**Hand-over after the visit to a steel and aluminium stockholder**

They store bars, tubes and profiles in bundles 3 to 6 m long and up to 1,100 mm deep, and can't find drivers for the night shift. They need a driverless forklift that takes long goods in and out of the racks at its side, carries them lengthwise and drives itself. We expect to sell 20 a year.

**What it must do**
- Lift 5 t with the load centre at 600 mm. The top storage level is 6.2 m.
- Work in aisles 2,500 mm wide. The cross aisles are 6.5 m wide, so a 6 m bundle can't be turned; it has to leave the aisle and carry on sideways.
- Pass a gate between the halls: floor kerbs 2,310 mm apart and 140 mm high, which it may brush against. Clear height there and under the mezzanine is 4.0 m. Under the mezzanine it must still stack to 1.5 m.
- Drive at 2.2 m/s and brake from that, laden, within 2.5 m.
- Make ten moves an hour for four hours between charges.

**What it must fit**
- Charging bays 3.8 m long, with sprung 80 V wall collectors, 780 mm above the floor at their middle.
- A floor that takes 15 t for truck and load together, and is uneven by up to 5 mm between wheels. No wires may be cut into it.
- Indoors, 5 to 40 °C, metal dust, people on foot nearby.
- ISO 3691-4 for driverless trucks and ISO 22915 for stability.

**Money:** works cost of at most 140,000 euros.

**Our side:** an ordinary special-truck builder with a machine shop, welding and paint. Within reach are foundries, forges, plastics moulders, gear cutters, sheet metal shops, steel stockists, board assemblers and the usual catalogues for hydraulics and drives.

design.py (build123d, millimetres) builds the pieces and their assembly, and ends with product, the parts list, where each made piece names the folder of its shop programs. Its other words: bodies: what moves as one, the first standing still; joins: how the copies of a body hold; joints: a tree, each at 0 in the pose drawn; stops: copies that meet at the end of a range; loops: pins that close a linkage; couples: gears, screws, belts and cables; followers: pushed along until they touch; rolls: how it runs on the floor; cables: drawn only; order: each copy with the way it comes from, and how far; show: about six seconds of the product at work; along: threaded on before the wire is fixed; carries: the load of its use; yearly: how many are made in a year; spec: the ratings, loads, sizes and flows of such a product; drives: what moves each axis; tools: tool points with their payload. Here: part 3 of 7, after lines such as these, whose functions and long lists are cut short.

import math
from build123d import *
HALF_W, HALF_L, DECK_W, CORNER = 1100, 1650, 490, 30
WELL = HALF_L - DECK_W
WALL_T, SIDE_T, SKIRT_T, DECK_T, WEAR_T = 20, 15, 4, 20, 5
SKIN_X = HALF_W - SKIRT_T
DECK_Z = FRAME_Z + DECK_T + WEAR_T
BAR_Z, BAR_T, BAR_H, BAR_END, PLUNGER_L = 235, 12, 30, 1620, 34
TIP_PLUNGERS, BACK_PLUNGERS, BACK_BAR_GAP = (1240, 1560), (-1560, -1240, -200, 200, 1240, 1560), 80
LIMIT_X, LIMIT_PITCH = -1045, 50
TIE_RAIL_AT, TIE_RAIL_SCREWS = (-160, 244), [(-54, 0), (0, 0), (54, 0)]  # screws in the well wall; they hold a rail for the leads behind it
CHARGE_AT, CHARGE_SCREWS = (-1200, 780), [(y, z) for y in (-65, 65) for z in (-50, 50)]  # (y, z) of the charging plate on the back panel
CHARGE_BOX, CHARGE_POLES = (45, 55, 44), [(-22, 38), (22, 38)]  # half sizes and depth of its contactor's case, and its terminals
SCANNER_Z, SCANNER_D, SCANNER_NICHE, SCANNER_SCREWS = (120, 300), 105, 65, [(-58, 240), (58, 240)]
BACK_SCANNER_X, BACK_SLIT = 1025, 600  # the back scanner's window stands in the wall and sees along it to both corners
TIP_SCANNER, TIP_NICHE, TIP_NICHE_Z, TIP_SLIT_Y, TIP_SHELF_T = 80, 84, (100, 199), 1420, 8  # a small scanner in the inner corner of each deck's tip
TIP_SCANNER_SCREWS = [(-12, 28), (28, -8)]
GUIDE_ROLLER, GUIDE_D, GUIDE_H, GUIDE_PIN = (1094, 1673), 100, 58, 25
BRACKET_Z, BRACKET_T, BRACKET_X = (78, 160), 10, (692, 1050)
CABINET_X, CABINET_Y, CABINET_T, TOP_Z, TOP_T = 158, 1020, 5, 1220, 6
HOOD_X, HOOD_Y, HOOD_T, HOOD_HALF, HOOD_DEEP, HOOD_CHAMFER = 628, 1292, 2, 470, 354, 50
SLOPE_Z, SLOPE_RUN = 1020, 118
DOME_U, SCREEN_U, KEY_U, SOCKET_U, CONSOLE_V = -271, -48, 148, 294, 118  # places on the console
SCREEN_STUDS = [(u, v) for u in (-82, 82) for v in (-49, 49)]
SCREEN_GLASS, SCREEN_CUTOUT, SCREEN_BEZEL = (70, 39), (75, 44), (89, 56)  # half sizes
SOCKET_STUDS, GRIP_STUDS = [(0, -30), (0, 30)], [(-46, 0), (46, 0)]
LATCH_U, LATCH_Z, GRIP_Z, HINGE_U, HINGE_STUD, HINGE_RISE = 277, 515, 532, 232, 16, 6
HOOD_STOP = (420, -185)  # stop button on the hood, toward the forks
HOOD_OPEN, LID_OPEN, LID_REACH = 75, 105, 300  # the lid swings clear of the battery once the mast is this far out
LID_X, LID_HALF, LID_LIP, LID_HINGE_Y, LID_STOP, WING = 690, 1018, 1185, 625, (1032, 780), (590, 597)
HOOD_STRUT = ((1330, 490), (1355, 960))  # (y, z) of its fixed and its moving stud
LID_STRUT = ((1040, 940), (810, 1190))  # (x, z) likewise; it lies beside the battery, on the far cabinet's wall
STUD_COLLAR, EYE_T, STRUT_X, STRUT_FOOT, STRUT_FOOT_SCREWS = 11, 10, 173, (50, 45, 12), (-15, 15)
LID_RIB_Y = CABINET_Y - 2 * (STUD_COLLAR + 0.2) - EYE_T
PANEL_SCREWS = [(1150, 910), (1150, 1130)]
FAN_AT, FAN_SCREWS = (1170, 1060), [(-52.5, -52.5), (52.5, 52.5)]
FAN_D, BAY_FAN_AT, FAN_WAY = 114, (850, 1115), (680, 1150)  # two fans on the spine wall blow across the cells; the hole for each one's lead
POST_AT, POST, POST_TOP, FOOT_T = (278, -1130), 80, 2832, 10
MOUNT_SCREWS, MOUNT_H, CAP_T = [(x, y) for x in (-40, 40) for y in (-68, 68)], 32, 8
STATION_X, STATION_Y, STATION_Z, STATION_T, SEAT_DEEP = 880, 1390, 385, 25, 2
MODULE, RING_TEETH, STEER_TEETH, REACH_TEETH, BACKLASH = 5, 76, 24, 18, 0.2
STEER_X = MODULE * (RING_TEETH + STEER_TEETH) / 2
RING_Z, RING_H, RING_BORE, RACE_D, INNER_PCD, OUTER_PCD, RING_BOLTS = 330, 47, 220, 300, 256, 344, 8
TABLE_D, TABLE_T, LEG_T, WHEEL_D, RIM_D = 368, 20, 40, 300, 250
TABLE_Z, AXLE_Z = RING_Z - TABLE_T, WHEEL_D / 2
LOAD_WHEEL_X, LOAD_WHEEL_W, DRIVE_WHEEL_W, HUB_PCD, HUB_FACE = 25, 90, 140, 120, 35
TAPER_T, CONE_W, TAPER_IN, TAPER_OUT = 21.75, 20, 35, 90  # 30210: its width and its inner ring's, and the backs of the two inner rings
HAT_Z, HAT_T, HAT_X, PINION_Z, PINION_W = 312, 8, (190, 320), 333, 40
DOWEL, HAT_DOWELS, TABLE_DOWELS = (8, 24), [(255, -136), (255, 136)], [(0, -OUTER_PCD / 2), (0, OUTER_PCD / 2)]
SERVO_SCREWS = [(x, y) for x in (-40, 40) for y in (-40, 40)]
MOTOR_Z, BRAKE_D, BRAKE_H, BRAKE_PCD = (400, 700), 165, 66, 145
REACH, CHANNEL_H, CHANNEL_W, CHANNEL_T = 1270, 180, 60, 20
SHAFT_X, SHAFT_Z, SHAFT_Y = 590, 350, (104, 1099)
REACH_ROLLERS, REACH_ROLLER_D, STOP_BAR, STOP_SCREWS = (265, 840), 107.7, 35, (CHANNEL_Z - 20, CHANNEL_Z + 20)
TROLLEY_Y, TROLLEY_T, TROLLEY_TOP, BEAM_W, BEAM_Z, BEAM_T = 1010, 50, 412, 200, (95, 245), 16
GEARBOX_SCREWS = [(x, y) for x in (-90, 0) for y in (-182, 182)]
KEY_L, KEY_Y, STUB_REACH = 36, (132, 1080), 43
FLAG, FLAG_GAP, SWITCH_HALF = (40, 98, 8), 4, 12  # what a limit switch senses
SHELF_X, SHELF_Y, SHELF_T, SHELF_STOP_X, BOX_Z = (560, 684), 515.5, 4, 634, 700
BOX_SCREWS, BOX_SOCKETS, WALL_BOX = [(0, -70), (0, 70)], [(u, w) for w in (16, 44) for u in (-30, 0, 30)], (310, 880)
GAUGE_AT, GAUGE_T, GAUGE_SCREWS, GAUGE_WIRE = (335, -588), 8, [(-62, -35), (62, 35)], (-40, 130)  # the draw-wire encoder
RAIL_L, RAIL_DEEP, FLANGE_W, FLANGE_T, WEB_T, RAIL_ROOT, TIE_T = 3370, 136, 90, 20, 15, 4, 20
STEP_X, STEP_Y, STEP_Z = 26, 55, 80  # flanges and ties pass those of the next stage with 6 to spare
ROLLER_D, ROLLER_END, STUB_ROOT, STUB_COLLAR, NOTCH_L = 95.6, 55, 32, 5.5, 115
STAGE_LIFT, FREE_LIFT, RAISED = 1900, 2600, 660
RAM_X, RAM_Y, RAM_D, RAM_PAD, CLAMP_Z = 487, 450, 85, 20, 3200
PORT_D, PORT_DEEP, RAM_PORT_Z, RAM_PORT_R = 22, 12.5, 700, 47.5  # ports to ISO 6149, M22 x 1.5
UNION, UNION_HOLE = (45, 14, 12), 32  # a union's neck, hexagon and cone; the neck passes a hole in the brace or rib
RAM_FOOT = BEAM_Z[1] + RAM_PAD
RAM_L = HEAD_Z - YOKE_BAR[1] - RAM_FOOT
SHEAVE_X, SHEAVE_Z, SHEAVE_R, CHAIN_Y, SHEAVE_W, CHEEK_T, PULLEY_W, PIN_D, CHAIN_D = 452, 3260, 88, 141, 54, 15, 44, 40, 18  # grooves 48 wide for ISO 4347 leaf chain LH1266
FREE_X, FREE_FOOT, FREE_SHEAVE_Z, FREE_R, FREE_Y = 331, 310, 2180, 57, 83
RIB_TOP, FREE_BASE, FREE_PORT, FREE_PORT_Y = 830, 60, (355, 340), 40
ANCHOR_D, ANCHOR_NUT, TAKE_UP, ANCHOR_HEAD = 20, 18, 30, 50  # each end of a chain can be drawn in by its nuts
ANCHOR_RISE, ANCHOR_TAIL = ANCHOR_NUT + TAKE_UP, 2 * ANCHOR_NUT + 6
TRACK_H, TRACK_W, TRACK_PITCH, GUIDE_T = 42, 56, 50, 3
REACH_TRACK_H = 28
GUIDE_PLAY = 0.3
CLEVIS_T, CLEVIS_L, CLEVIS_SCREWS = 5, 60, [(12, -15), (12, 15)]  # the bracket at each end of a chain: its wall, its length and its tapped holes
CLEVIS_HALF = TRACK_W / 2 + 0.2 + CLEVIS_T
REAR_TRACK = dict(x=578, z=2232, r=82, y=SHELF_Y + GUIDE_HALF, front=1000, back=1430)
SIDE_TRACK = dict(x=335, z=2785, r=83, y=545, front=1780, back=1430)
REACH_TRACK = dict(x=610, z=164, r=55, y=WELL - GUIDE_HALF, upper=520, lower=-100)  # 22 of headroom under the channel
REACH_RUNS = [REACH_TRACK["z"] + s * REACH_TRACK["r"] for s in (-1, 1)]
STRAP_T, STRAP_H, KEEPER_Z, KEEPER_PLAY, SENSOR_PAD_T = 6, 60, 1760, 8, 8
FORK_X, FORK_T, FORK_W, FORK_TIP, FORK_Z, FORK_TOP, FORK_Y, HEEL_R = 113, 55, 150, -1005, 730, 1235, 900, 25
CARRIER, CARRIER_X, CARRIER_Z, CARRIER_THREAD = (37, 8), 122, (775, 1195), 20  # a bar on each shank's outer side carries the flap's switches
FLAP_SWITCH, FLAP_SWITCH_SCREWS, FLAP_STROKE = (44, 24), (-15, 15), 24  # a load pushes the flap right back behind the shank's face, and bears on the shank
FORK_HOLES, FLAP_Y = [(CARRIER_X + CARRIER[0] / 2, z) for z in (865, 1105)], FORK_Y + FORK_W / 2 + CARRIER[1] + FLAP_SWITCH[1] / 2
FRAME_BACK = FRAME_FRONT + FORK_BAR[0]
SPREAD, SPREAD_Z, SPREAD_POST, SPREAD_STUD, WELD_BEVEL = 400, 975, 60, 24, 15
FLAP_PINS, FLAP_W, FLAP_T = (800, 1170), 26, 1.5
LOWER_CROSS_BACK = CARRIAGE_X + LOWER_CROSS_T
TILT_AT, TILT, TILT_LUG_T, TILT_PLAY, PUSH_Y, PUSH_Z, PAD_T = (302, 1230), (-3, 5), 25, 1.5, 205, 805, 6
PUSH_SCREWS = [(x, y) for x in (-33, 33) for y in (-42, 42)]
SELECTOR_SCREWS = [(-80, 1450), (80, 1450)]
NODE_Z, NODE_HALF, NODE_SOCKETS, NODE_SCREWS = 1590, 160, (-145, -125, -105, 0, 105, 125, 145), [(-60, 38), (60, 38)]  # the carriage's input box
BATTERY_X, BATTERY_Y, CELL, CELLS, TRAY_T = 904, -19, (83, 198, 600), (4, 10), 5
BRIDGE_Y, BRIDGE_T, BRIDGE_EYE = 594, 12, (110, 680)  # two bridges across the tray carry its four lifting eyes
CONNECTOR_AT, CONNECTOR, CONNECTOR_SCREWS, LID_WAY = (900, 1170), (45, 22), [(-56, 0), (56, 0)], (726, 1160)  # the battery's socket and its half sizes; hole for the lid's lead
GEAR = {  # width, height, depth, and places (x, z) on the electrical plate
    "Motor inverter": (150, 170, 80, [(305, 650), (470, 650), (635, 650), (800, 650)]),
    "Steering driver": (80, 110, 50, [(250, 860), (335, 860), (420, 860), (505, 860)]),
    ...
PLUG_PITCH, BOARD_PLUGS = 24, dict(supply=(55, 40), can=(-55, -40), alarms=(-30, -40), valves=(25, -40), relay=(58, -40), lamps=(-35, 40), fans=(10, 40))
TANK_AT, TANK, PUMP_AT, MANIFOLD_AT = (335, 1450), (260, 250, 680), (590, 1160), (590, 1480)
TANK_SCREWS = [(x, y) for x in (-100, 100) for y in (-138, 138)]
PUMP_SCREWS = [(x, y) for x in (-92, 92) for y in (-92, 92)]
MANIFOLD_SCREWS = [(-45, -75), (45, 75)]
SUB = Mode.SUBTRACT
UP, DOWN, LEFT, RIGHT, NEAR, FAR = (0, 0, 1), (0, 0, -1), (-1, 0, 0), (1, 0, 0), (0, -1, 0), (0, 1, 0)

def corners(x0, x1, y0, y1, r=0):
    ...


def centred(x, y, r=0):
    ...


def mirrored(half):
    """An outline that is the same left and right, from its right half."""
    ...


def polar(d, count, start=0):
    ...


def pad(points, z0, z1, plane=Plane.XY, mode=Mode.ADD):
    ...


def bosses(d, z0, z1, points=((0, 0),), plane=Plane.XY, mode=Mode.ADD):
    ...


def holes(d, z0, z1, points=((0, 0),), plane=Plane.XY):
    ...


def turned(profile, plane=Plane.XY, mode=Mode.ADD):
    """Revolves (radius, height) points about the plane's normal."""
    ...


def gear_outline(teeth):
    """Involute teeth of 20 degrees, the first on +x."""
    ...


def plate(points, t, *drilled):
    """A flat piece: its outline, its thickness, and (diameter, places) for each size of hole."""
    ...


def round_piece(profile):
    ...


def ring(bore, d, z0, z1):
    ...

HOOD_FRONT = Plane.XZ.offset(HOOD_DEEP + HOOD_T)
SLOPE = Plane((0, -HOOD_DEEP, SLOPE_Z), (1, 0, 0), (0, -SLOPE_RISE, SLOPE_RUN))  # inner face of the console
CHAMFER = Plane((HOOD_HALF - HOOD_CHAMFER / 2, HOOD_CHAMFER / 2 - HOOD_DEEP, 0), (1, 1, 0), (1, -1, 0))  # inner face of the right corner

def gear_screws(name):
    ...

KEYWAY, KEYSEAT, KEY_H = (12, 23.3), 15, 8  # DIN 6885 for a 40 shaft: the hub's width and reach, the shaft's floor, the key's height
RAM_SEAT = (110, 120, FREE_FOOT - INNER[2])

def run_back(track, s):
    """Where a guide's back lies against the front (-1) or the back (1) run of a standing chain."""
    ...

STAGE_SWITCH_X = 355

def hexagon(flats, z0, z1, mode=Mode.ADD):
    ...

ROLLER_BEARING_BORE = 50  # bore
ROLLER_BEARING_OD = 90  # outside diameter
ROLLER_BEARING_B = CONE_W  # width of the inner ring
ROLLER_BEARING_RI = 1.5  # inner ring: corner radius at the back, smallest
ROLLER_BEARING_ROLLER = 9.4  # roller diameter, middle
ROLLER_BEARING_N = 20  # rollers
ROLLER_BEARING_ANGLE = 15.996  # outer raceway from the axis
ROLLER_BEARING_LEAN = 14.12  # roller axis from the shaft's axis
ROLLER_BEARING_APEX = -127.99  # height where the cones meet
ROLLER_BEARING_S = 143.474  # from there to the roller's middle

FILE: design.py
def make_bearing_cone():
    half = math.radians(ROLLER_BEARING_ANGLE - ROLLER_BEARING_LEAN)  # the roller's own taper
    slope = math.tan(math.radians(ROLLER_BEARING_LEAN) - half)
    long = 0.68 * ROLLER_BEARING_B
    low, high = TAPER_T - 0.87 * ROLLER_BEARING_B, TAPER_T - 0.19 * ROLLER_BEARING_B  # the raceway lies between two ribs
    r_low, r_high = (low - ROLLER_BEARING_APEX) * slope + 0.05, (high - ROLLER_BEARING_APEX) * slope + 0.05
    cage = (ROLLER_BEARING_BORE + ROLLER_BEARING_OD) / 4 + 0.2 * ROLLER_BEARING_ROLLER
    flare = 0.41 * ROLLER_BEARING_B * math.tan(math.radians(ROLLER_BEARING_LEAN))
    with BuildPart() as ring:
        with Locations((0, 0, (low + high) / 2)):
            Cone(cage - flare, cage + flare, 0.82 * ROLLER_BEARING_B)
            Cone(cage - flare - 0.12 * ROLLER_BEARING_ROLLER, cage + flare - 0.12 * ROLLER_BEARING_ROLLER, 0.82 * ROLLER_BEARING_B, mode=Mode.SUBTRACT)
        with Locations(*[Rot(0, 0, 360 * k / ROLLER_BEARING_N) * Pos(0, 0, ROLLER_BEARING_APEX) * Rot(0, ROLLER_BEARING_LEAN, 0) * Pos(0, 0, ROLLER_BEARING_S) for k in range(ROLLER_BEARING_N)]):
            Cone((ROLLER_BEARING_S - long / 2) * math.tan(half), (ROLLER_BEARING_S + long / 2) * math.tan(half), long)
        with BuildSketch(Plane.XZ):
            Polygon((ROLLER_BEARING_BORE / 2, TAPER_T - ROLLER_BEARING_B), (r_low + 0.12 * ROLLER_BEARING_ROLLER, TAPER_T - ROLLER_BEARING_B), (r_low + 0.12 * ROLLER_BEARING_ROLLER, low), (r_low, low), (r_high, high),
                    (r_high + 0.35 * ROLLER_BEARING_ROLLER, high), (r_high + 0.35 * ROLLER_BEARING_ROLLER, TAPER_T), (ROLLER_BEARING_BORE / 2, TAPER_T), align=None)
        revolve(axis=Axis.Z)
        fillet(ring.edges().filter_by(GeomType.CIRCLE).group_by(Axis.Z)[-1].sort_by(SortBy.RADIUS)[0], ROLLER_BEARING_RI)
    return ring.part


def make_tilt_bush():
    return ring(PIN_D, PIN_D + 4, 0, TILT_LUG_T)


def make_wheel_seal():
    return round_piece([(30, 0), (45, 0), (45, 8), (42.5, 8), (42.5, 2), (33, 2), (32, 6), (30, 6)])


def make_ball_bearing_inner():  # 6208
    return round_piece([(20, 0), (26, 0), (26, 5), (32.9, 7), (32.9, 11), (26, 13), (26, 18), (20, 18)])


def make_ball_bearing_outer():
    return round_piece([(40, 0), (40, 18), (33.5, 18), (26.2, 17), (26.2, 13.1), (33, 11.1), (33, 6.9), (26.2, 4.9), (26.2, 1), (33.5, 0)])


# ---------------------------------------------------------------- bought units: running gear
def make_tyre(w):
    return round_piece([(RIM_D / 2, 0), (WHEEL_D / 2 - 5, 0), (WHEEL_D / 2, 5), (WHEEL_D / 2, w - 5), (WHEEL_D / 2 - 5, w), (RIM_D / 2, w)])


def race(play):
    """The four-point raceway that the two slewing rings share."""
    r, z = RACE_D / 2 + play, RING_Z + 27
    return [(r, z - 10), (r + 10, z), (r, z + 10)]


RING_SEAT = STATION_Z - RING_H + 13


def make_slewing_ring():
    with BuildPart() as part:
        low = STATION_Z - RING_H
        turned([(RING_BORE / 2, low), (RACE_D / 2 - 0.1, low), *race(-0.1), (RACE_D / 2 - 0.1, STATION_Z), (RING_BORE / 2, STATION_Z)])
        holes(13.5, low, STATION_Z, polar(INNER_PCD, RING_BOLTS, 22.5))
        holes(20, low, RING_SEAT, polar(INNER_PCD, RING_BOLTS, 22.5))
    return part.part


def make_slewing_gear():
    with BuildPart() as part:
        extrude(Pos(0, 0, RING_Z) * Rot(0, 0, 180 / RING_TEETH) * gear_outline(RING_TEETH), RING_H, dir=UP)
        turned([(0, RING_Z), (RACE_D / 2, RING_Z), *race(0), (RACE_D / 2, STATION_Z), (0, STATION_Z)], mode=SUB)
        holes(12, RING_Z, RING_Z + 28, polar(OUTER_PCD, RING_BOLTS, 22.5))
        holes(DOWEL[0], RING_Z, RING_Z + DOWEL[1] / 2, TABLE_DOWELS)
    return part.part


def make_steering_servo():
    with BuildPart() as part:
        pad(corners(-55, 55, -55, 55, 10), HAT_Z - 16, HAT_Z)
        bosses(80, HAT_Z, HAT_Z + 7)
        bosses(106, 230, HAT_Z - 16)  # planetary stages
        pad(corners(-50, 62, -50, 50, 8), 130, 230)  # bevel stage
        pad(corners(-50, 50, 130, 230, 12), 62, 250, Plane.YZ)  # motor
        pad(corners(-46, 46, 134, 226, 12), 250, 290, Plane.YZ)  # brake
        bosses(76, 290, 320, [(0, 180)], Plane.YZ)  # safe absolute encoder
        bosses(26, 226, 250, [(265, 0)])  # hybrid socket
        holes(8, HAT_Z - 16, HAT_Z, SERVO_SCREWS)
        turned([(0, 265), (34, 265), (34, 290), (25.05, 290), (25.05, HAT_Z + 7), (0, HAT_Z + 7)], mode=SUB)
    return part.part


def make_servo_shaft():
    top = PINION_Z + PINION_W - 1
    with BuildPart() as part:
        turned([(0, 265.1), (33.9, 265.1), (33.9, 289.9), (25, 289.9), (25, PINION_Z), (19.995, PINION_Z), (19.995, top - 1), (19, top), (0, top)])
        with BuildSketch(Plane.YZ.offset(KEYSEAT)):
            with Locations((0, PINION_Z + PINION_W / 2)):
                SlotCenterToCenter(KEY_L, KEYWAY[0], rotation=90)
        extrude(amount=10, mode=SUB)
        holes(12, top - 28, top)
    return part.part


AXLE = Plane.YZ.shift_origin((0, 0, AXLE_Z))


def make_drive_gearbox():
    with BuildPart() as part:
        bosses(TABLE_D, TABLE_Z, RING_Z)
        bosses(RING_BORE - 10, RING_Z, MOTOR_Z[0])  # helical stage
        pad(mirrored([(92, 58, 70), (92, 200, 40), (52, TABLE_Z)]), 75, 140, Plane.YZ)  # bevel stage
        bosses(130, 140, 146, plane=AXLE)
        holes(13.5, TABLE_Z, RING_Z, polar(OUTER_PCD, RING_BOLTS, 22.5))
        holes(DOWEL[0], TABLE_Z, RING_Z, TABLE_DOWELS)
        turned([(0, 75), (35.05, 75), (35.05, 100), (76, 100), (76, 125), (0, 125)], AXLE, SUB)
    return part.part

def make_drive_hub():
    with BuildPart() as part:
        turned([(0, 14), (39, 14), (39.98, 15), (39.98, HUB_FACE), (78, HUB_FACE), (78, 62), (35, 70), (35, 100.1), (75, 100.1), (75, 124.9), (0, 124.9)], AXLE)
        holes(12, HUB_FACE, 58, polar(HUB_PCD, 6), AXLE)
    return part.part


def finned_motor(d, z0, z1, points=((0, 0),)):
    """A motor's frame: two end shields and cooling ribs."""
    for x, y in points:
        pad([(x + u * (1 - 0.08 * (k % 4 > 1)), y + v * (1 - 0.08 * (k % 4 > 1))) for k, (u, v) in enumerate(polar(d, 80))], z0, z1)
    bosses(d + 2, z0, z0 + 30, points)
    bosses(d + 2, z1 - 30, z1, points)


MOTOR_TERMINALS = [(94 * math.cos(a), 94 * math.sin(a)) for a in map(math.radians, (160, 180, 200))]


def make_traction_motor():
    z0, z1 = MOTOR_Z
    with BuildPart() as part:
        finned_motor(196, z0, z1)
        bosses(206, z1 - 30, z1)
        bosses(16, z1, z1 + 22, MOTOR_TERMINALS)
        holes(8, z1 - 16, z1, polar(BRAKE_PCD, 3))
    return part.part


def make_traction_brake():
    r = BRAKE_D / 2
    with BuildPart() as part:
        turned([(0, 0), (r, 0), (r, 11), (r - 18, 11), (r - 18, 21), (r, 21), (r, BRAKE_H - 2), (r - 2, BRAKE_H), (0, BRAKE_H)])
        holes(9, 0, BRAKE_H, polar(BRAKE_PCD, 3))
        holes(4, BRAKE_H - 10, BRAKE_H, polar(72, 2, 90))
    return part.part


def make_traction_encoder():
    with BuildPart() as part:
        pad(corners(-12, 12, -42, 42, 8), 0, 3)
        turned([(0, 0), (29, 0), (29, 38), (26, 41), (8, 41), (8, 52), (0, 52)])
        holes(4.5, 0, 3, polar(72, 2, 90))
    return part.part


def make_reach_motor():
    """About its hollow shaft, which lies along y."""
    foot = BEAM_Z[1] - SHAFT_Z
    with BuildPart() as part:
        pad(corners(-105, 40, -198, 198, 8), foot, foot + 16)
        pad(corners(-85, 90, foot + 10, 130, 20), -85, 85, Plane.XZ)
        bosses(96, -150, 150, plane=Plane.XZ)
        finned_motor(176, 130, 420, [(2, 0)])
        bosses(160, 420, 520, [(2, 0)])  # brake and fan
        bosses(58, 520, 560, [(2, 0)])  # absolute encoder
        pad(corners(-45, 45, -130, -80, 6), 250, 350)  # terminal box
        holes(13.5, foot, foot + 16, GEARBOX_SCREWS)
        turned(mirrored_along([(0, 150), (32.05, 150), (32.05, 60), (60, 60)]), Plane.XZ, SUB)
    return part.part


def mirrored_along(half):
    """A profile that is the same above and below z = 0, from its upper half."""
    return half + [(r, -z) for r, z in reversed(half)]


def make_reach_output():
    with BuildPart() as part:
        turned(mirrored_along([(0, 98), (20, 98), (20, 160), (32, 160), (32, 59.9), (59, 59.9)]), Plane.XZ)
        for y0, y1 in ((98, 160), (-160, -98)):
            pad(corners(-KEYWAY[0] / 2, KEYWAY[0] / 2, -KEYWAY[1], 0), y0, y1, Plane.XZ, SUB)
    return part.part


def combined_roller(d, bore, seat, w, reach, crown=0):
    """A mast bearing that takes its stub to the depth seat, with a side roller that stands out to reach; crown is the radius across its tread."""
    with BuildPart() as part:
        turned([(bore / 2, 0), (d / 2 - 1.5, 0), (d / 2, 1.5), (d / 2, w - 1.5), (d / 2 - 1.5, w), (0, w), (0, seat + 0.5), (bore / 2, seat + 0.5)])
        if crown:
            with BuildSketch(Plane.XZ) as tread:
                with Locations((d / 2 - crown, w / 2)):
                    Circle(crown)
                Polygon(*[p[:2] for p in corners(0, d, 0, w)], align=None, mode=Mode.INTERSECT)
            revolve(tread.sketch, Axis.Z, mode=Mode.INTERSECT)
        pad([(-14, w), (14, w), (5, reach), (-5, reach)], -9, 9, Plane.YZ)
    return part.part


def make_mast_roller():
    return combined_roller(ROLLER_D, 45, 25, 32, STEP_Y - WEB_T - STUB_COLLAR - 0.2)


def make_reach_roller():  # crowned, so that it keeps off its edges when the trolley bends
    return combined_roller(REACH_ROLLER_D, 60, 25, 34, WELL - CHANNEL_T - TROLLEY_Y - TROLLEY_T - STUB_REACH - 0.2, 1000)


def make_corner_roller():
    return round_piece([(GUIDE_PIN / 2 + 0.02, -1.7), (17, -1.7), (17, 0), (GUIDE_D / 2, 0, 6), (GUIDE_D / 2, GUIDE_H, 6), (17, GUIDE_H), (17, GUIDE_H + 1.7), (GUIDE_PIN / 2 + 0.02, GUIDE_H + 1.7)])


# ---------------------------------------------------------------- bought units: hydraulics
def barrel(d, length, bore, rod, z0, z1):
    """A cylinder's barrel along z, its room from z0 to z1."""
    turned([(0, 0), (d / 2 - 2, 0), (d / 2, 2), (d / 2, length - 2), (d / 2 - 2, length), (rod / 2 + 0.05, length), (rod / 2 + 0.05, z1), (bore / 2, z1), (bore / 2, z0), (0, z0)])


def piston_rod(bore, rod, z0, piston, end):
    turned([(0, z0), (bore / 2 - 0.05, z0), (bore / 2 - 0.05, z0 + piston), (rod / 2, z0 + piston), (rod / 2, end - 1), (rod / 2 - 1, end), (0, end)])


RAM_PISTON = (1100, 60)  # height of the piston when closed, and its length; it rests on a ring, and the whole tube below it holds oil
RAM_PORT = [(0, RAM_PORT_Z - RAM_FOOT)]


def make_lift_barrel():
    top = RAM_L - 28
    with BuildPart() as part:
        barrel(RAM_D, top, 70, 55, RAM_PISTON[0], sum(RAM_PISTON) + STAGE_LIFT)
        turned(corners(40, RAM_D / 2 + 2, top - 140, top - 2))  # gland nut
        bosses(8, 40, 54, [(0, top - 85)], Plane.YZ)  # bleed screw
        bosses(UNION_HOLE, -RAM_PORT_R, RAM_PORT_R, RAM_PORT, Plane.XZ)  # a port on each side
        holes(PORT_D, -RAM_PORT_R, RAM_PORT_R, RAM_PORT, Plane.XZ)
        holes(70, 40, RAM_PISTON[0] - 30)
        holes(50, RAM_PISTON[0] - 30, RAM_PISTON[0])
        holes(16, 0, 28)
    return part.part


def make_lift_rod():
    with BuildPart() as part:
        piston_rod(70, 55, *RAM_PISTON, RAM_L)
        holes(16, RAM_L - 36, RAM_L)
    return part.part


FREE_EYE, FREE_RAM_PORT = FREE_SHEAVE_Z - FREE_FOOT, [(FREE_PORT[0] - FREE_X, FREE_PORT[1] - FREE_FOOT)]


def make_free_barrel():  # its port is sunk in its base, so that it passes the saddle
    room = FREE_BASE + 60 + FREE_LIFT / 2
    with BuildPart() as part:
        barrel(110, room + 60, 95, 70, FREE_BASE, room)
        bosses(16, -RAM_SEAT[2] - 23, 0)
        holes(UNION_HOLE - 2, -55, -FREE_PORT_Y, FREE_RAM_PORT, Plane.XZ)
        holes(PORT_D, -FREE_PORT_Y, PORT_DEEP + 2 - FREE_PORT_Y, FREE_RAM_PORT, Plane.XZ)
    return part.part


def make_free_rod():
    half = FREE_Y - SHEAVE_W / 2 - 0.2
    with BuildPart() as part:
        piston_rod(95, 70, FREE_BASE + RAISED / 2, 60, FREE_EYE)
        bosses(76, -half, half, [(0, FREE_EYE)], Plane.XZ)
        holes(PIN_D, -half, half, [(0, FREE_EYE)], Plane.XZ)
    return part.part


def make_ram_union():  # screwed in once the ram stands; its hexagon and the hose's nut lie clear of the brace or rib
    neck, flats, cone = UNION
    with BuildPart() as part:
        turned([(0, 0.5 - PORT_DEEP), (PORT_D / 2, 0.5 - PORT_DEEP), (PORT_D / 2, 0), (13.5, 0), (13.5, neck), (9, neck), (9, neck + flats + cone), (0, neck + flats + cone)])
        hexagon(30, neck, neck + flats)
        holes(10, -PORT_DEEP, sum(UNION))
    return part.part


def make_port_plug():
    with BuildPart() as part:
        turned([(0, 0.5 - PORT_DEEP), (PORT_D / 2, 0.5 - PORT_DEEP), (PORT_D / 2, 0), (13.5, 0), (13.5, 4), (0, 4)])
        hexagon(10, -4, 4, SUB)
    return part.part


PUSH_ARM = TILT_AT[1] - PUSH_Z
PUSH_STROKE = [round(PUSH_ARM * math.tan(math.radians(a)), 1) for a in TILT]


def make_tilt_barrel():  # stands on z = 0 and pushes toward -z
    with BuildPart() as part:
        pad(corners(-45, 45, -55, 55, 8), 0, 14)
        bosses(56, -12, 0)  # gland
        bosses(78, 14, 82)
        holes(40.1, -12, 1)
        holes(63, 1, 74)
        holes(13.5, 0, 14, PUSH_SCREWS)
    return part.part


def make_tilt_plunger():  # its tip is crowned
    z, tip, crown = 1.2 + PUSH_STROKE[1], FRAME_BACK + PAD_T - LOWER_CROSS_BACK, 100
    with BuildPart() as part:
        turned([(0, tip), (20, tip), (20, z), (31.45, z), (31.45, z + 13), (0, z + 13)])
        with Locations((0, 0, tip + crown)):
            Sphere(crown, mode=Mode.INTERSECT)
    return part.part


SPREAD_L = FORK_Y + FORK_W / 2 - WALL_T - SPREAD_POST


def make_spread_barrel():
    with BuildPart() as part:
        barrel(60, SPREAD + 85, 50, 25, 15, SPREAD + 45)
        bosses(16, -SPREAD_STUD, 0)
    return part.part


def make_spread_rod():
    with BuildPart() as part:
        piston_rod(50, 25, SPREAD + 15, 30, SPREAD_L)
        bosses(16, SPREAD_L, SPREAD_L + WALL_T + SPREAD_STUD)
    return part.part


def make_chain_anchor(grip):  # the top of its lug lies on z = 0
    with BuildPart() as part:
        bosses(ANCHOR_D, -grip - ANCHOR_TAIL, ANCHOR_RISE)
        pad(corners(-10, 10, -22, 22, 3), ANCHOR_RISE, ANCHOR_RISE + ANCHOR_HEAD)
        holes(8, -22, 22, [(0, ANCHOR_RISE + ANCHOR_HEAD - 12)], Plane.XZ)
    return part.part


def make_oil_tank():
    w, d, h = TANK
    with BuildPart() as part:
        pad(corners(-w / 2, w / 2, -d / 2, d / 2, 15), 0, h - 60)
        pad(corners(3 - w / 2, w / 2 - 3, 3 - d / 2, d / 2 - 3, 12), 7, h - 63, mode=SUB)
        pad(corners(-115, 115, -150, 150, 6), 0, 7)
        bosses(90, h - 60, h - 15, [(55, -55)])  # return filter
        bosses(55, h - 60, h - 20, [(-70, -60)])  # breather
        holes(9, 0, 7, TANK_SCREWS)
    return part.part


def make_pump_unit():
    with BuildPart() as part:
        pad(corners(-106, 106, -106, 106, 10), 0, 16)
        finned_motor(206, 16, 380)
        pad(corners(-45, 45, 95, 135, 6), 250, 340)  # terminal box
        holes(9, 0, 16, PUMP_SCREWS)
        bosses(130, 380, 400)
        pad(corners(-45, 45, -55, 55, 20), 400, 510)  # gear pump
        bosses(36, -60, 60, [(0, 455)], Plane.YZ)
    return part.part


def make_manifold():
    with BuildPart() as part:
        pad(corners(-60, 60, -90, 90, 4), 0, 11)
        pad(corners(-55, 55, -60, 60), 11, 130)
        bosses(36, 130, 195, [(-25, 25), (25, 25)])  # solenoids
        holes(9, 0, 11, MANIFOLD_SCREWS)
    return part.part


def make_valve_block():
    with BuildPart() as part:
        pad(corners(-50, 50, -90, 90), 0, 70)
        bosses(36, 70, 100, [(25, v) for v in (-55, 0, 55)])  # proportional solenoids
        holes(8, 0, 14, BOX_SCREWS)
    return part.part


def make_selector_valve():
    with BuildPart() as part:
        pad(corners(-95, 95, -28, 28), 0, 8)
        pad(corners(-66, 66, -28, 28), 8, 42)
        bosses(28, -62, -28, [(u, 24) for u in (-45, 0, 45)], Plane.XZ)
        holes(9, 0, 8, [(u, 0) for u, z in SELECTOR_SCREWS])
    return part.part


def energy_chain(r, first, second, h=TRACK_H):
    """A bend about the origin over +y, with runs down to y = -first on the left and -second on the right."""
    def band(half, z):
        with BuildSketch(Plane.XY.offset(z)) as sketch:
            Circle(r + half)
            Circle(r - half, mode=SUB)
            Rectangle(4 * r, 2 * r, align=(Align.CENTER, Align.MAX), mode=SUB)
            for x, run in ((-r, first), (r, second)):
                with Locations((x, 0)):
                    Rectangle(2 * half, run, align=(Align.CENTER, Align.MAX))
        return sketch.sketch

    links = [Pos(x, -y) * Rot(0, 0, turn) for x, run, turn in ((-r, first, 180), (r, second, 0)) for y in range(TRACK_PITCH, int(run) - 20, TRACK_PITCH)]
    links += [Rot(0, 0, a) * Pos(r, 0) for a in range(0, 181, 30)]
    with BuildPart() as part:
        extrude(band(h / 2, -TRACK_W / 2), TRACK_W, dir=UP)
        chamfer(part.faces().filter_by(Plane.XY).edges().filter_by(lambda e: e.length > h + 1), 2.5)
        extrude(band(h / 2 - 4, 5 - TRACK_W / 2), TRACK_W - 10, dir=UP, mode=SUB)
        with Locations(*[link * Pos(-h / 2, 0) for link in links]):  # the gaps between the links
            Box(h, 4, TRACK_W, mode=SUB)
    return part.part


def make_rear_chain():
    return energy_chain(REAR_TRACK["r"], REAR_TRACK["z"] - REAR_TRACK["front"], REAR_TRACK["z"] - REAR_TRACK["back"])


def make_side_chain():
    return energy_chain(SIDE_TRACK["r"], SIDE_TRACK["z"] - SIDE_TRACK["front"], SIDE_TRACK["z"] - SIDE_TRACK["back"])


def make_reach_chain():
    return energy_chain(REACH_TRACK["r"], REACH_TRACK["x"] - REACH_TRACK["upper"], REACH_TRACK["x"] - REACH_TRACK["lower"], REACH_TRACK_H)


def clevis_back(h):
    """Where the back of a chain's end bracket lies, from the back of the chain's guide."""
    return h + 2 * GUIDE_PLAY + CLEVIS_T


def make_chain_bracket(h):
    back, inside = clevis_back(h), CLEVIS_HALF - CLEVIS_T
    with BuildPart() as part:
        pad([(GUIDE_T + 0.5, -CLEVIS_HALF), (back, -CLEVIS_HALF, 3), (back, CLEVIS_HALF, 3), (GUIDE_T + 0.5, CLEVIS_HALF)], -CLEVIS_L / 2, CLEVIS_L / 2)
        pad(corners(0, back - CLEVIS_T, -inside, inside), -CLEVIS_L / 2, CLEVIS_L / 2, mode=SUB)
        holes(5, -CLEVIS_HALF, CLEVIS_HALF, CLEVIS_SCREWS, Plane.XZ)
        holes(5, back - CLEVIS_T, back, [(0, z) for x, z in CLEVIS_SCREWS], Plane.YZ)
    return part.part


# ---------------------------------------------------------------- bought units: electrics
TRAY_HALF = (CELL[0] * CELLS[0] / 2 + TRAY_T, CELL[1] * CELLS[1] / 2 + TRAY_T)
CELL_TOP = TRAY_T + CELL[2] - 30
POLES = [(k * CELL[0], CELL[1] * CELLS[1] / 2 - 45) for k in (-0.5, 0.5)]  # at the far end, so that the leads have slack for the plug


def make_battery_tray():
    (x, y), t, (eye_x, eye_z) = TRAY_HALF, TRAY_T, BRIDGE_EYE
    bridge = mirrored([(x - t, CELL[2]), (x - t, CELL[2] + 45), (eye_x + 35, eye_z + 38, 30), (eye_x - 35, eye_z + 38, 30), (eye_x - 50, eye_z - 5, 10)])
    with BuildPart() as part:
        pad(corners(-x, x, -y, y, 4), 0, CELL[2] + 45)
        pad(corners(t - x, x - t, t - y, y - t), t, CELL[2] + 45, mode=SUB)
        for s in (-1, 1):
            pad(bridge, s * BRIDGE_Y - BRIDGE_T / 2, s * BRIDGE_Y + BRIDGE_T / 2, Plane.XZ)
        holes(40, -y + t, y - t, [(s * eye_x, eye_z) for s in (-1, 1)], Plane.XZ)  # lifting eyes
    return part.part


def make_battery_cells():
    (w, d, h), (nx, ny) = CELL, CELLS
    with BuildPart() as part:
        pad(corners(-w * nx / 2, w * nx / 2, -d * ny / 2, d * ny / 2), TRAY_T, CELL_TOP - 15)
        with Locations((0, 0, CELL_TOP - 7.5)):
            with GridLocations(w, d, nx, ny):
                Box(w - 3, d - 3, 15)  # lids
        with Locations((0, 0, CELL_TOP + 10)):
            with GridLocations(w, d, nx, ny):
                Box(34, 34, 20)  # filler caps
            with GridLocations(w, d, nx, ny - 1):
                Box(24, 110, 20)  # links from cell to cell
        bosses(28, CELL_TOP, CELL_TOP + 25, POLES)  # end poles
    return part.part


CONNECTOR_L, CONNECTOR_GRIP, CONNECTOR_POLES = 110, 50, [(-20, 0), (20, 0)]  # length of each half, how far the plug enters, and their leads


def make_battery_socket():  # its flange lies on z = 0, its mouth looks along -z through the wall
    w, h = CONNECTOR
    with BuildPart() as part:
        pad(centred(w + 20, h + 8, 6), 0, 5)
        pad(centred(w, h, 4), -CABINET_T, CONNECTOR_L - CABINET_T)
        pad(centred(w - 4, h - 4, 3), -CABINET_T, CONNECTOR_GRIP - CABINET_T, mode=SUB)
        holes(6.6, 0, 5, CONNECTOR_SCREWS)
    return part.part


def make_battery_plug():
    (w, h), mouth, end = CONNECTOR, -CABINET_T, -CABINET_T - CONNECTOR_L
    with BuildPart() as part:
        pad(centred(w - 4.1, h - 4.1, 3), mouth, mouth + CONNECTOR_GRIP - 1)
        chamfer(part.edges().group_by(Axis.Z)[-1], 1)
        pad(centred(w, h, 4), end, mouth)
        pad(corners(-w - 10, w + 10, end - 50, end + 30, 12), -h - 8, -h, Plane.XZ)  # handle
        pad(corners(-w, w, end - 38, end - 8, 10), -h - 8, -h, Plane.XZ, SUB)
    return part.part


def make_gear(name):
    """A unit on the electrical plate: its foot with two holes, its case, and two rows of plugs"""
    w, h, d, places = GEAR[name]
    with BuildPart() as part:
        pad(corners(-w / 2, w / 2, -h / 2 - 16, h / 2 + 16, 3), 0, 5)
        pad(corners(-w / 2, w / 2, -h / 2, h / 2, 6), 5, d - 10)
        bosses(16, d - 10, d, [(PLUG_PITCH * (k - (w // 30 - 1) / 2), s * (h / 2 - 18)) for k in range(w // 30) for s in (-1, 1)])
        holes(5.5, 0, 5, gear_screws(name))
    return part.part


def make_height_encoder():
    with BuildPart() as part:
        pad(corners(-72, 72, -45, 45, 6), 0, 5)
        pad(corners(-50, 50, 5, 110, 18), -30, 42, Plane.XZ)  # drum and its spring
        bosses(58, 42, 87, [(0, 60)], Plane.XZ)  # absolute encoder
        bosses(16, 100, GAUGE_WIRE[1], [(GAUGE_WIRE[0], 0)])
        bosses(14, 50, 64, [(0, 80)], Plane.YZ)  # M12 plug
        holes(6.6, 0, 5, GAUGE_SCREWS)
    return part.part


def make_charging_contacts():  # stands on z = 0; a sprung collector on the wall rides up its ramps as the truck drives by along x
    w, h, deep = CHARGE_BOX
    with BuildPart() as part:
        pad(mirrored([(85, 0), (85, 3), (70, 14)]), -70, 70, Plane.XZ)
        for y, wide in ((-40, 15), (-10, 4), (10, 4), (40, 15)):
            pad(corners(-68, 68, y - wide, y + wide, 3), 14, 15)  # two power bars, and two narrow pilot bars between them
        pad(centred(w, h, 4), -deep, 0)
        bosses(20, -deep - 12, -deep, CHARGE_POLES)
        bosses(14, -deep - 12, -deep)  # M12 plug: pilot and coil
        holes(8, 0, 10, CHARGE_SCREWS)
    return part.part


def make_junction_box():
    with BuildPart() as part:
        pad(corners(-50, 50, -90, 90, 8), 0, 60)
        bosses(20, -105, 105, BOX_SOCKETS, Plane.XZ)
        holes(8, 0, 14, BOX_SCREWS)
    return part.part


NODE_DEEP, NODE_LANE = 40, 26  # its depth, and how far its sockets stand from the plate


def make_input_box():
    with BuildPart() as part:
        pad(corners(-NODE_HALF, NODE_HALF, -30, 30, 6), 0, NODE_DEEP)
        pad(corners(-75, 75, 25, 46, 5), 0, 5)
        bosses(14, 30, 42, [(u, NODE_LANE) for u in NODE_SOCKETS], Plane.XZ)
        bosses(14, -NODE_HALF - 12, NODE_HALF + 12, [(v, NODE_LANE) for v in (-15, 15)], Plane.YZ)
        holes(5.5, 0, 5, NODE_SCREWS)
    return part.part


def make_tie_rail():
    return plate(centred(65, 10, 3), 6, (5, TIE_RAIL_SCREWS))


def make_cable_duct():
    with BuildPart() as part:
        pad(corners(-20, 20, -150, 150), 0, 34)
        pad(corners(-17, 17, -150, 150), 10, 31, mode=SUB)
        holes(6, 0, 10, [(0, s * (PANEL_SCREWS[1][1] - PANEL_SCREWS[0][1]) / 2) for s in (-1, 1)])
    return part.part


def make_fan(guard=False):
    with BuildPart() as part:
        pad(corners(-60, 60, -60, 60, 6), 0, 38)
        holes(FAN_D, 0, 38)
        bosses(48, 0, 34)
        with Locations((0, 0, 18)):
            with PolarLocations(40, 5):
                Box(36, 28, 2, rotation=(40, 0, 0))
        holes(4, 0, 12, FAN_SCREWS)
        if guard:
            pad(centred(60, 2), 38, 41)
            pad(centred(2, 60), 38, 41)
            for r in range(8, 57, 8):
                turned(corners(r - 1, r + 1, 38, 41))
    return part.part


def make_scanner_body():
    with BuildPart() as part:
        pad([(-51, 0), (51, 0), (51, SCANNER_D, 48), (-51, SCANNER_D, 48)], 195, 285)
        bosses(16, -SCANNER_D - 1.5, -SCANNER_D + 10, [(-27, 215)], Plane.XZ.offset(5))  # status lamp
        pad(corners(-64, 64, 225, 255, 5), -6, 0, Plane.XZ)  # ears
        holes(5.5, -6, 0, SCANNER_SCREWS, Plane.XZ)
    return part.part


def make_scanner_window():
    with BuildPart() as part:
        turned([(0, 132), (36, 132), (38, 136), (46, 188), (46, 195), (0, 195)], Plane((0, SCANNER_D - 50, 0)))
    return part.part


TIP_SCANNER_H = (32, 87)  # height of its base, and over all


def make_tip_scanner():
    with BuildPart() as part:
        pad(centred(TIP_SCANNER / 2, TIP_SCANNER / 2, 12), 0, TIP_SCANNER_H[0])
        holes(5, 0, 10, TIP_SCANNER_SCREWS + [(x, -y) for x, y in TIP_SCANNER_SCREWS])
    return part.part


def make_tip_window():
    low, high = TIP_SCANNER_H
    return round_piece([(0, low), (32, low), (38, high - 9), (38, high - 2), (36, high), (0, high)])


def make_lidar_mount():
    with BuildPart() as part:
        pad(centred(54, 77, 6), 0, 6)
        pad(corners(-38, 38, -44, 44, 4), 6, MOUNT_H)
        bosses(8, 6, MOUNT_H, [(x, y) for x in (-44, 44) for y in (-40, 40)])  # levelling screws
        holes(6.6, 0, 6, MOUNT_SCREWS)
        holes(30, 0, MOUNT_H)
    return part.part


def make_lidar_housing():
    with BuildPart() as part:
        pad(corners(-53, 53, -53, 53, 22), 0, 52)
        fillet(part.edges().group_by(Axis.Z)[-1], 10)
        bosses(14, 50, 64, [(u, 26) for u in (-20, 0, 20)], Plane.XZ)  # M12 sockets
    return part.part


def make_lidar_window():
    return round_piece([(0, 52), (36, 52), (36, 60), (33, 62), (30, 108), (0, 108)])


def make_lidar_cap():
    return round_piece([(0, 108), (34, 108), (34, 114), (31, 117), (0, 117)])


def make_stop_body():
    return round_piece([(0, -44), (11, -44), (11, 0), (27, 0), (27, 4), (19, 12), (17, 22), (7, 22), (7, 12), (0, 12)])


def make_stop_head():
    return round_piece([(0, 16), (6.95, 16), (6.95, 26), (16, 26), (16, 37, 7), (0, 37)])


SHROUD_R, SHROUD_GLAND = 25, (35, 24)  # its radius, and the reach and depth of its two glands


def make_button_shroud():  # screws onto a stop button from below and seals on the lid, so that no contact lies in the battery's gas
    r, (reach, z) = SHROUD_R, SHROUD_GLAND
    with BuildPart() as part:
        turned([(r - 3, -HOOD_T), (r, -HOOD_T), (r, -56), (0, -56), (0, -53), (r - 3, -53), (r - 3, -14), (11, -14), (11, -8), (r - 3, -8)])
        bosses(12, -reach, 2 - r, [(0, -z)], Plane.YZ)
        bosses(12, -reach, 2 - r, [(0, -z)], Plane.XZ)
    return part.part


def make_touch_panel():
    with BuildPart() as part:
        pad(centred(*SCREEN_BEZEL, 3), 0, 7)
        pad(centred(*SCREEN_GLASS), 5, 7, mode=SUB)
        pad(centred(SCREEN_CUTOUT[0] - 1, SCREEN_CUTOUT[1] - 1, 3), -40, 0)
        bosses(5, -9, 0, SCREEN_STUDS)
    return part.part


def make_touch_glass():
    return plate(centred(*SCREEN_GLASS), 1.5)


def make_antenna():
    return round_piece([(0, -14), (11, -14), (11, 0), (40, 0), (40, 4), (26, 15, 40), (0, 18)])


def make_key_switch():
    with BuildPart() as part:
        turned([(0, -45), (11, -45), (11, 0), (15, 0), (15, 7.5), (13.5, 9), (9.5, 9), (9.5, 12), (0, 12)])
        pad([(-4, 12), (4, 12), (4, 22), (12, 22, 4), (12, 42, 7), (-12, 42, 7), (-12, 22, 4), (-4, 22)], -1.2, 1.2, Plane.YZ)
    return part.part


def make_pendant_socket():
    with BuildPart() as part:
        pad(corners(-18, 18, -38, 38, 5), 0, 5)
        pad(corners(-15, 15, -24, 24, 5), 5, 92)  # housing with its blanking hood
        pad(corners(-22, 22, -10, 14, 3), 14, 30)  # locking lever
        bosses(20, 92, 100, [(0, -8)])
        bosses(21, -20, 0)
        bosses(5, -9, 0, SOCKET_STUDS)
    return part.part


def make_grommet(hole, wall, bore):
    r = hole / 2
    return round_piece([(bore / 2, -3), (r + 2, -3), (r + 2, 0), (r, 0), (r, wall), (r + 2, wall), (r + 2, wall + 3), (bore / 2, wall + 3)])


def make_light_strip():
    return plate(corners(-13, 13, DECK_Z + 26, SLOPE_Z - 26), 8)


def make_plunger_switch():
    with BuildPart() as part:
        bosses(8, -12, 0)
        hexagon(21, 0, 8)
        turned([(0, 8), (10, 8), (10, 24), (7, 24), (7, PLUNGER_L), (0, PLUNGER_L)])
        holes(6, PLUNGER_L - 12, PLUNGER_L)
    return part.part


FLAP_PLUNGER_D, FLAP_PLUNGER_L, FLAP_SPIGOT = 14, 35, 2


def make_flap_switch():  # its face lies on z = 0
    (w, h), deep = FLAP_SWITCH, CARRIER[0]
    with BuildPart() as part:
        pad(centred(w / 2, h / 2, 2), -deep, 0)
        holes(FLAP_PLUNGER_D + 0.1, -FLAP_PLUNGER_L - 0.5, 0)
        holes(4.5, -h / 2, h / 2, [(u, -deep / 2) for u in FLAP_SWITCH_SCREWS], Plane.XZ)
    return part.part


def make_flap_plunger():
    r, tip = FLAP_PLUNGER_D / 2, FLAP_STROKE + FLAP_SPIGOT
    with BuildPart() as part:
        turned([(0, FLAP_STROKE - FLAP_PLUNGER_L), (r, FLAP_STROKE - FLAP_PLUNGER_L), (r, FLAP_STROKE), (3.5, FLAP_STROKE), (3.5, tip), (0, tip)])
        holes(5, tip - 11, tip)
    return part.part


def make_limit_switch():
    with BuildPart() as part:
        pad(centred(35, SWITCH_HALF, 3), 0, 16)
        bosses(10, 35, 47, [(0, 8)], Plane.YZ)
        holes(5.5, 0, 16, [(s * LIMIT_PITCH / 2, 0) for s in (-1, 1)])
    return part.part


def make_photocell():
    return round_piece([(0, -7), (3, -7), (3, 0), (8, 0), (8, 24), (6, 24), (6, 32), (0, 32)])


# ---------------------------------------------------------------- bought units: fittings
def hinge_leaf(side, knuckles):
    pad(corners(-27, 27, side * 6.3, side * 27, 2), 0, 5)
    for x0, x1 in knuckles:
        bosses(11.6, x0, x1, [(0, HINGE_RISE)], Plane.YZ)
        pad(corners(x0, x1, 0, side * 9), 0.4, 5)
    bosses(5, -13, 0, [(u, side * HINGE_STUD) for u in (-HINGE_STUD, HINGE_STUD)])


def make_fixed_leaf():
    with BuildPart() as part:
        hinge_leaf(1, ((-27, -13), (13, 27)))
        bosses(5, -13, 13, [(0, HINGE_RISE)], Plane.YZ)
    return part.part


def make_moving_leaf():
    with BuildPart() as part:
        hinge_leaf(-1, ((-12.8, 12.8),))
        holes(5.1, -13, 13, [(0, HINGE_RISE)], Plane.YZ)
    return part.part


def make_latch_housing():
    return round_piece([(6.05, -18), (11, -18), (11, 0), (16, 0), (16, 3), (13, 6), (8.5, 6), (8.5, 1), (6.05, 1)])


def make_latch_spindle():
    with BuildPart() as part:
        turned([(0, -18.2), (6, -18.2), (6, 1.1), (8.3, 1.1), (8.3, 3), (0, 3)])
        pad(corners(-4, 4, -4, 4), 3, 6)  # square drive
        pad(corners(-4, 4, -4, 4), -22.2, -18.2)
        holes(5, -22.2, -12)
    return part.part


def make_latch_tongue():
    with BuildPart() as part:
        pad(corners(-9, 9, -42, 10, 5), -22.2, -18.2)
        pad(corners(-4, 4, -4, 4), -22.2, -18.2, mode=SUB)
    return part.part


def make_grip():
    with BuildPart() as part:
        pad(corners(-52, 52, -28, 28, 3), 0, 3)
        pad(corners(-38.5, 38.5, -20.5, 20.5, 3), -24, 0)
        pad(corners(-36, 36, -18, 18, 2), -22, 3, mode=SUB)
        bosses(5, -9, 0, GRIP_STUDS)
    return part.part


def strut_lengths(fixed, moving, pivot, angle):
    """Eye to eye when shut and when open; angle turns the moving stud about the pivot."""
    arm = Vector(moving[0] - pivot[0], moving[1] - pivot[1]).rotate(Axis.Z, angle)
    return math.dist(fixed, moving), math.dist(fixed, (pivot[0] + arm.X, pivot[1] + arm.Y))


HOOD_STRUT_L = strut_lengths(*HOOD_STRUT, (HOOD_Y - 1, TOP_Z + HINGE_RISE), HOOD_OPEN)
LID_STRUT_L = strut_lengths(*LID_STRUT, (LID_X, TOP_Z + HINGE_RISE), LID_OPEN)


def strut_eye(x, way):
    bosses(16, 0, EYE_T, [(x, 0)])
    pad(corners(x, x + way * 20, -6, 6), 0, EYE_T)
    holes(8.1, 0, EYE_T, [(x, 0)])


STRUT_AXIS = Plane.YZ.shift_origin((0, 0, EYE_T / 2))


def make_strut_tube(shut, wide):
    end = 50 + wide - shut
    with BuildPart() as part:
        turned([(0, 20), (9, 20), (9, end + 20), (4.05, end + 20), (4.05, end), (7.5, end), (7.5, 30), (0, 30)], STRUT_AXIS)
        strut_eye(0, 1)
    return part.part


def make_strut_rod(shut, wide):
    with BuildPart() as part:
        turned([(0, 40), (7.45, 40), (7.45, 50), (4, 50), (4, shut - 19), (0, shut - 19)], STRUT_AXIS)
        strut_eye(shut, -1)
    return part.part


# ---------------------------------------------------------------- places; of a pair, copy 1 is at the near end and copy 2 at the far end
def at(point, axis=UP, x=None):
    return Location(Plane(origin=point, x_dir=x, z_dir=axis))


def xz(y, t):
    """For a plate drawn in (x, z) that fills y to y + t."""
    return Location(Plane.XZ.offset(-y - t))


def yz(x):
    return Location(Plane.YZ.offset(x))


def twin(place, t=None, across=(1, -1, 1)):
    """The mirror image of a place, for a round piece or for a plate that is t thick."""
    plane, flip = Plane(place), lambda v: Vector(*(a * b for a, b in zip(v, across)))
    return at(flip(plane.origin + plane.z_dir * (t or 0)), flip(plane.z_dir) * (-1 if t else 1), flip(plane.x_dir))


def ends(place, t=None):
    return [twin(place, t), place]


def four(place, t=None):
    return ends(twin(place, t, (-1, 1, 1)), t) + ends(place, t)

def each(frames, points, z=0, over=False):
    """Places at points (x, y) and height z in each frame; over turns them upside down."""
    return [frame * Pos(x, y, z) * Rot(180 * over, 0, 0) for frame in frames for x, y in points]


def on(frames, place):
    return [frame * place for frame in frames]


def rail(stage):
    """Places of a stage's rails, upright and upside down, and of its roller stubs."""
    x, y, z = stage
    return dict(upright=[Pos(x, s * y, z) for s in SIDES], over=[Pos(x, s * y, z + RAIL_L) * Rot(0, 180, 0) for s in SIDES],
                top=ends(at((x - STEP_X, y - WEB_T / 2, z + RAIL_L - ROLLER_END), NEAR, RIGHT)), foot=ends(at((x + STEP_X, y + WEB_T / 2, z + ROLLER_END), FAR, RIGHT)))


def strut(fixed, moving):
    axis, reach = Plane(fixed).z_dir, moving.position - fixed.position
    return at(fixed.position + axis * (STUD_COLLAR + 0.2), axis, reach - axis * reach.dot(axis))


def cheek_screws(bracket, s, wall):
    """Places, at both ends, of the screws through a wall into the inner (-1) or outer (1) cheek of the far end's chain bracket."""
    return [place for x, z in CLEVIS_SCREWS for place in ends(at((bracket * Pos(x, 0, z)).position + (0, s * (CLEVIS_HALF + wall), 0), (0, s, 0)))]


HALF_TURN, SIDES, MIDDLE_ONLY = Rot(0, 0, 180), (-1, 1), [(0, 0)]
STATIONS = [Pos(x * STATION_X, y * STATION_Y, 0) * Rot(0, 0, 90 + 90 * x) for x in SIDES for y in SIDES]  # two load stations, two drive stations
SERVOS = on(STATIONS, Pos(STEER_X, 0, 0))
LOAD_HUBS = [station * at((0, 0, AXLE_Z), (s, 0, 0)) for station in STATIONS[:2] for s in SIDES]
TAPERS = [place for hub in LOAD_HUBS for place in (hub * Pos(0, 0, TAPER_IN + TAPER_T) * Rot(180, 0, 0), hub * Pos(0, 0, TAPER_OUT - TAPER_T))]
DRIVE_HUBS = on(STATIONS[2:], AXLE.location)
SCANNERS = [Pos(0, s * (HALF_L - 8 - SCANNER_D), 0) * Rot(0, 0, 90 - 90 * s) for s in SIDES]
SCANNERS += [Pos(BACK_SCANNER_X, 0, 0) * Rot(0, 0, -90)]
TIP_SHELF = Pos(TIP_SCANNER / 2 - SKIN_X, WELL + TIP_SCANNER / 2, TIP_NICHE_Z[0])
TIP_SCANNERS = [Pos(TIP_SHELF.position.X, s * TIP_SHELF.position.Y, TIP_NICHE_Z[0] + TIP_SHELF_T) for s in SIDES]
TIE_RAILS = ends(at((TIE_RAIL_AT[0], WELL + WALL_T, TIE_RAIL_AT[1]), FAR, RIGHT))
CORNER_PINS = four(at((*GUIDE_ROLLER, BRACKET_Z[1]), DOWN, RIGHT))
HOODS = [Pos(HOOD_X, s * HOOD_Y, 0) * Rot(0, 0, 90 + 90 * s) for s in SIDES]
FRONTS, CONSOLE = on(HOODS, HOOD_FRONT.location), HOODS[0] * SLOPE.location * Pos(0, CONSOLE_V, HOOD_T)
LIGHTS = [hood * place for hood in HOODS for place in (twin(CHAMFER.location, across=(-1, 1, 1)) * Rot(0, 0, 180), CHAMFER.location)]
LATCHES = each(FRONTS, [(s * LATCH_U, LATCH_Z) for s in SIDES])
HINGES = each(HOODS, [(s * HINGE_U, 1) for s in SIDES], TOP_Z) + [Pos(LID_X, s * LID_HINGE_Y, TOP_Z) * Rot(0, 0, 90) for s in SIDES]
STOP_BUTTONS = [hood * Pos(s * HOOD_STOP[0], HOOD_STOP[1], TOP_Z) for hood, s in zip(HOODS, SIDES)] + ends(Pos(*LID_STOP, TOP_Z)) + [Pos(SHELF_STOP_X, 0, TOP_Z)]
SHROUDS = [STOP_BUTTONS[2], STOP_BUTTONS[3] * Rot(0, 0, 90)]
STUDS = [at((STRUT_X, s * y, z), RIGHT) for s in SIDES for y, z in HOOD_STRUT] + [at((x, y, z), axis) for (x, z), y, axis in zip(LID_STRUT[::-1], (LID_RIB_Y, CABINET_Y), (FAR, NEAR))]
FEET = [at((STRUT_X - STRUT_FOOT[2], s * HOOD_STRUT[0][0], DECK_Z), RIGHT, FAR) for s in SIDES]
FOOT_HOLES = [foot * at((u, 0, STRUT_FOOT[2] / 2), NEAR) for foot in FEET for u in STRUT_FOOT_SCREWS]
STRUTS = [strut(STUDS[fixed], STUDS[moving]) for fixed, moving in ((0, 1), (2, 3), (5, 4))]
LIDAR = Pos(*POST_AT, POST_TOP + CAP_T + MOUNT_H)
PLUNGERS = [at((-SKIN_X, s * y, BAR_Z), LEFT) for s in SIDES for y in TIP_PLUNGERS] + [at((SKIN_X, y, BAR_Z), RIGHT) for y in BACK_PLUNGERS]
FLAP_SWITCHES = [at((CARRIER_X, s * FLAP_Y, z), LEFT, UP) for s in SIDES for z in FLAP_PINS]
STRAP_Z = (REAR_TRACK["front"] - STRAP_H / 2, SIDE_TRACK["back"] - STRAP_H / 2)
REACH_ENDS = [place for end, z, s in zip(("lower", "upper"), REACH_RUNS, SIDES) for place in ends(at((REACH_TRACK[end], REACH_TRACK["y"], z + s * (REACH_TRACK_H / 2 + GUIDE_PLAY)), RIGHT, (0, 0, -s)))]
TRACK_ENDS = [place for track, end, s in ((REAR_TRACK, "back", 1), (REAR_TRACK, "front", -1), (SIDE_TRACK, "back", 1), (SIDE_TRACK, "front", -1))
              for place in ends(Pos(run_back(track, s), track["y"], track[end]) * Rot(0, 0, 90 + 90 * s))]
DRIVER_Z = REACH_ENDS[2].position.Z - clevis_back(REACH_TRACK_H) - STRAP_T
GUIDE_SCREWS = cheek_screws(REACH_ENDS[1], -1, GUIDE_T) + cheek_screws(TRACK_ENDS[1], 1, GUIDE_T) + cheek_screws(TRACK_ENDS[7], -1, GUIDE_T)
END_SCREWS = [place for x, z in CLEVIS_SCREWS for place in ends(at((REACH_TRACK["upper"] + z, REACH_TRACK["y"], DRIVER_Z), DOWN))] + cheek_screws(TRACK_ENDS[3], -1, STRAP_T) + cheek_screws(TRACK_ENDS[5], -1, STRAP_T)
SWITCHES = ends(at((LIMIT_X, WELL, BAR_Z), NEAR, RIGHT)) + ends(at((STAGE_SWITCH_X, REAR_TRACK["y"] - CLEVIS_HALF, STRAP_Z[0] + SWITCH_HALF), FAR, RIGHT))
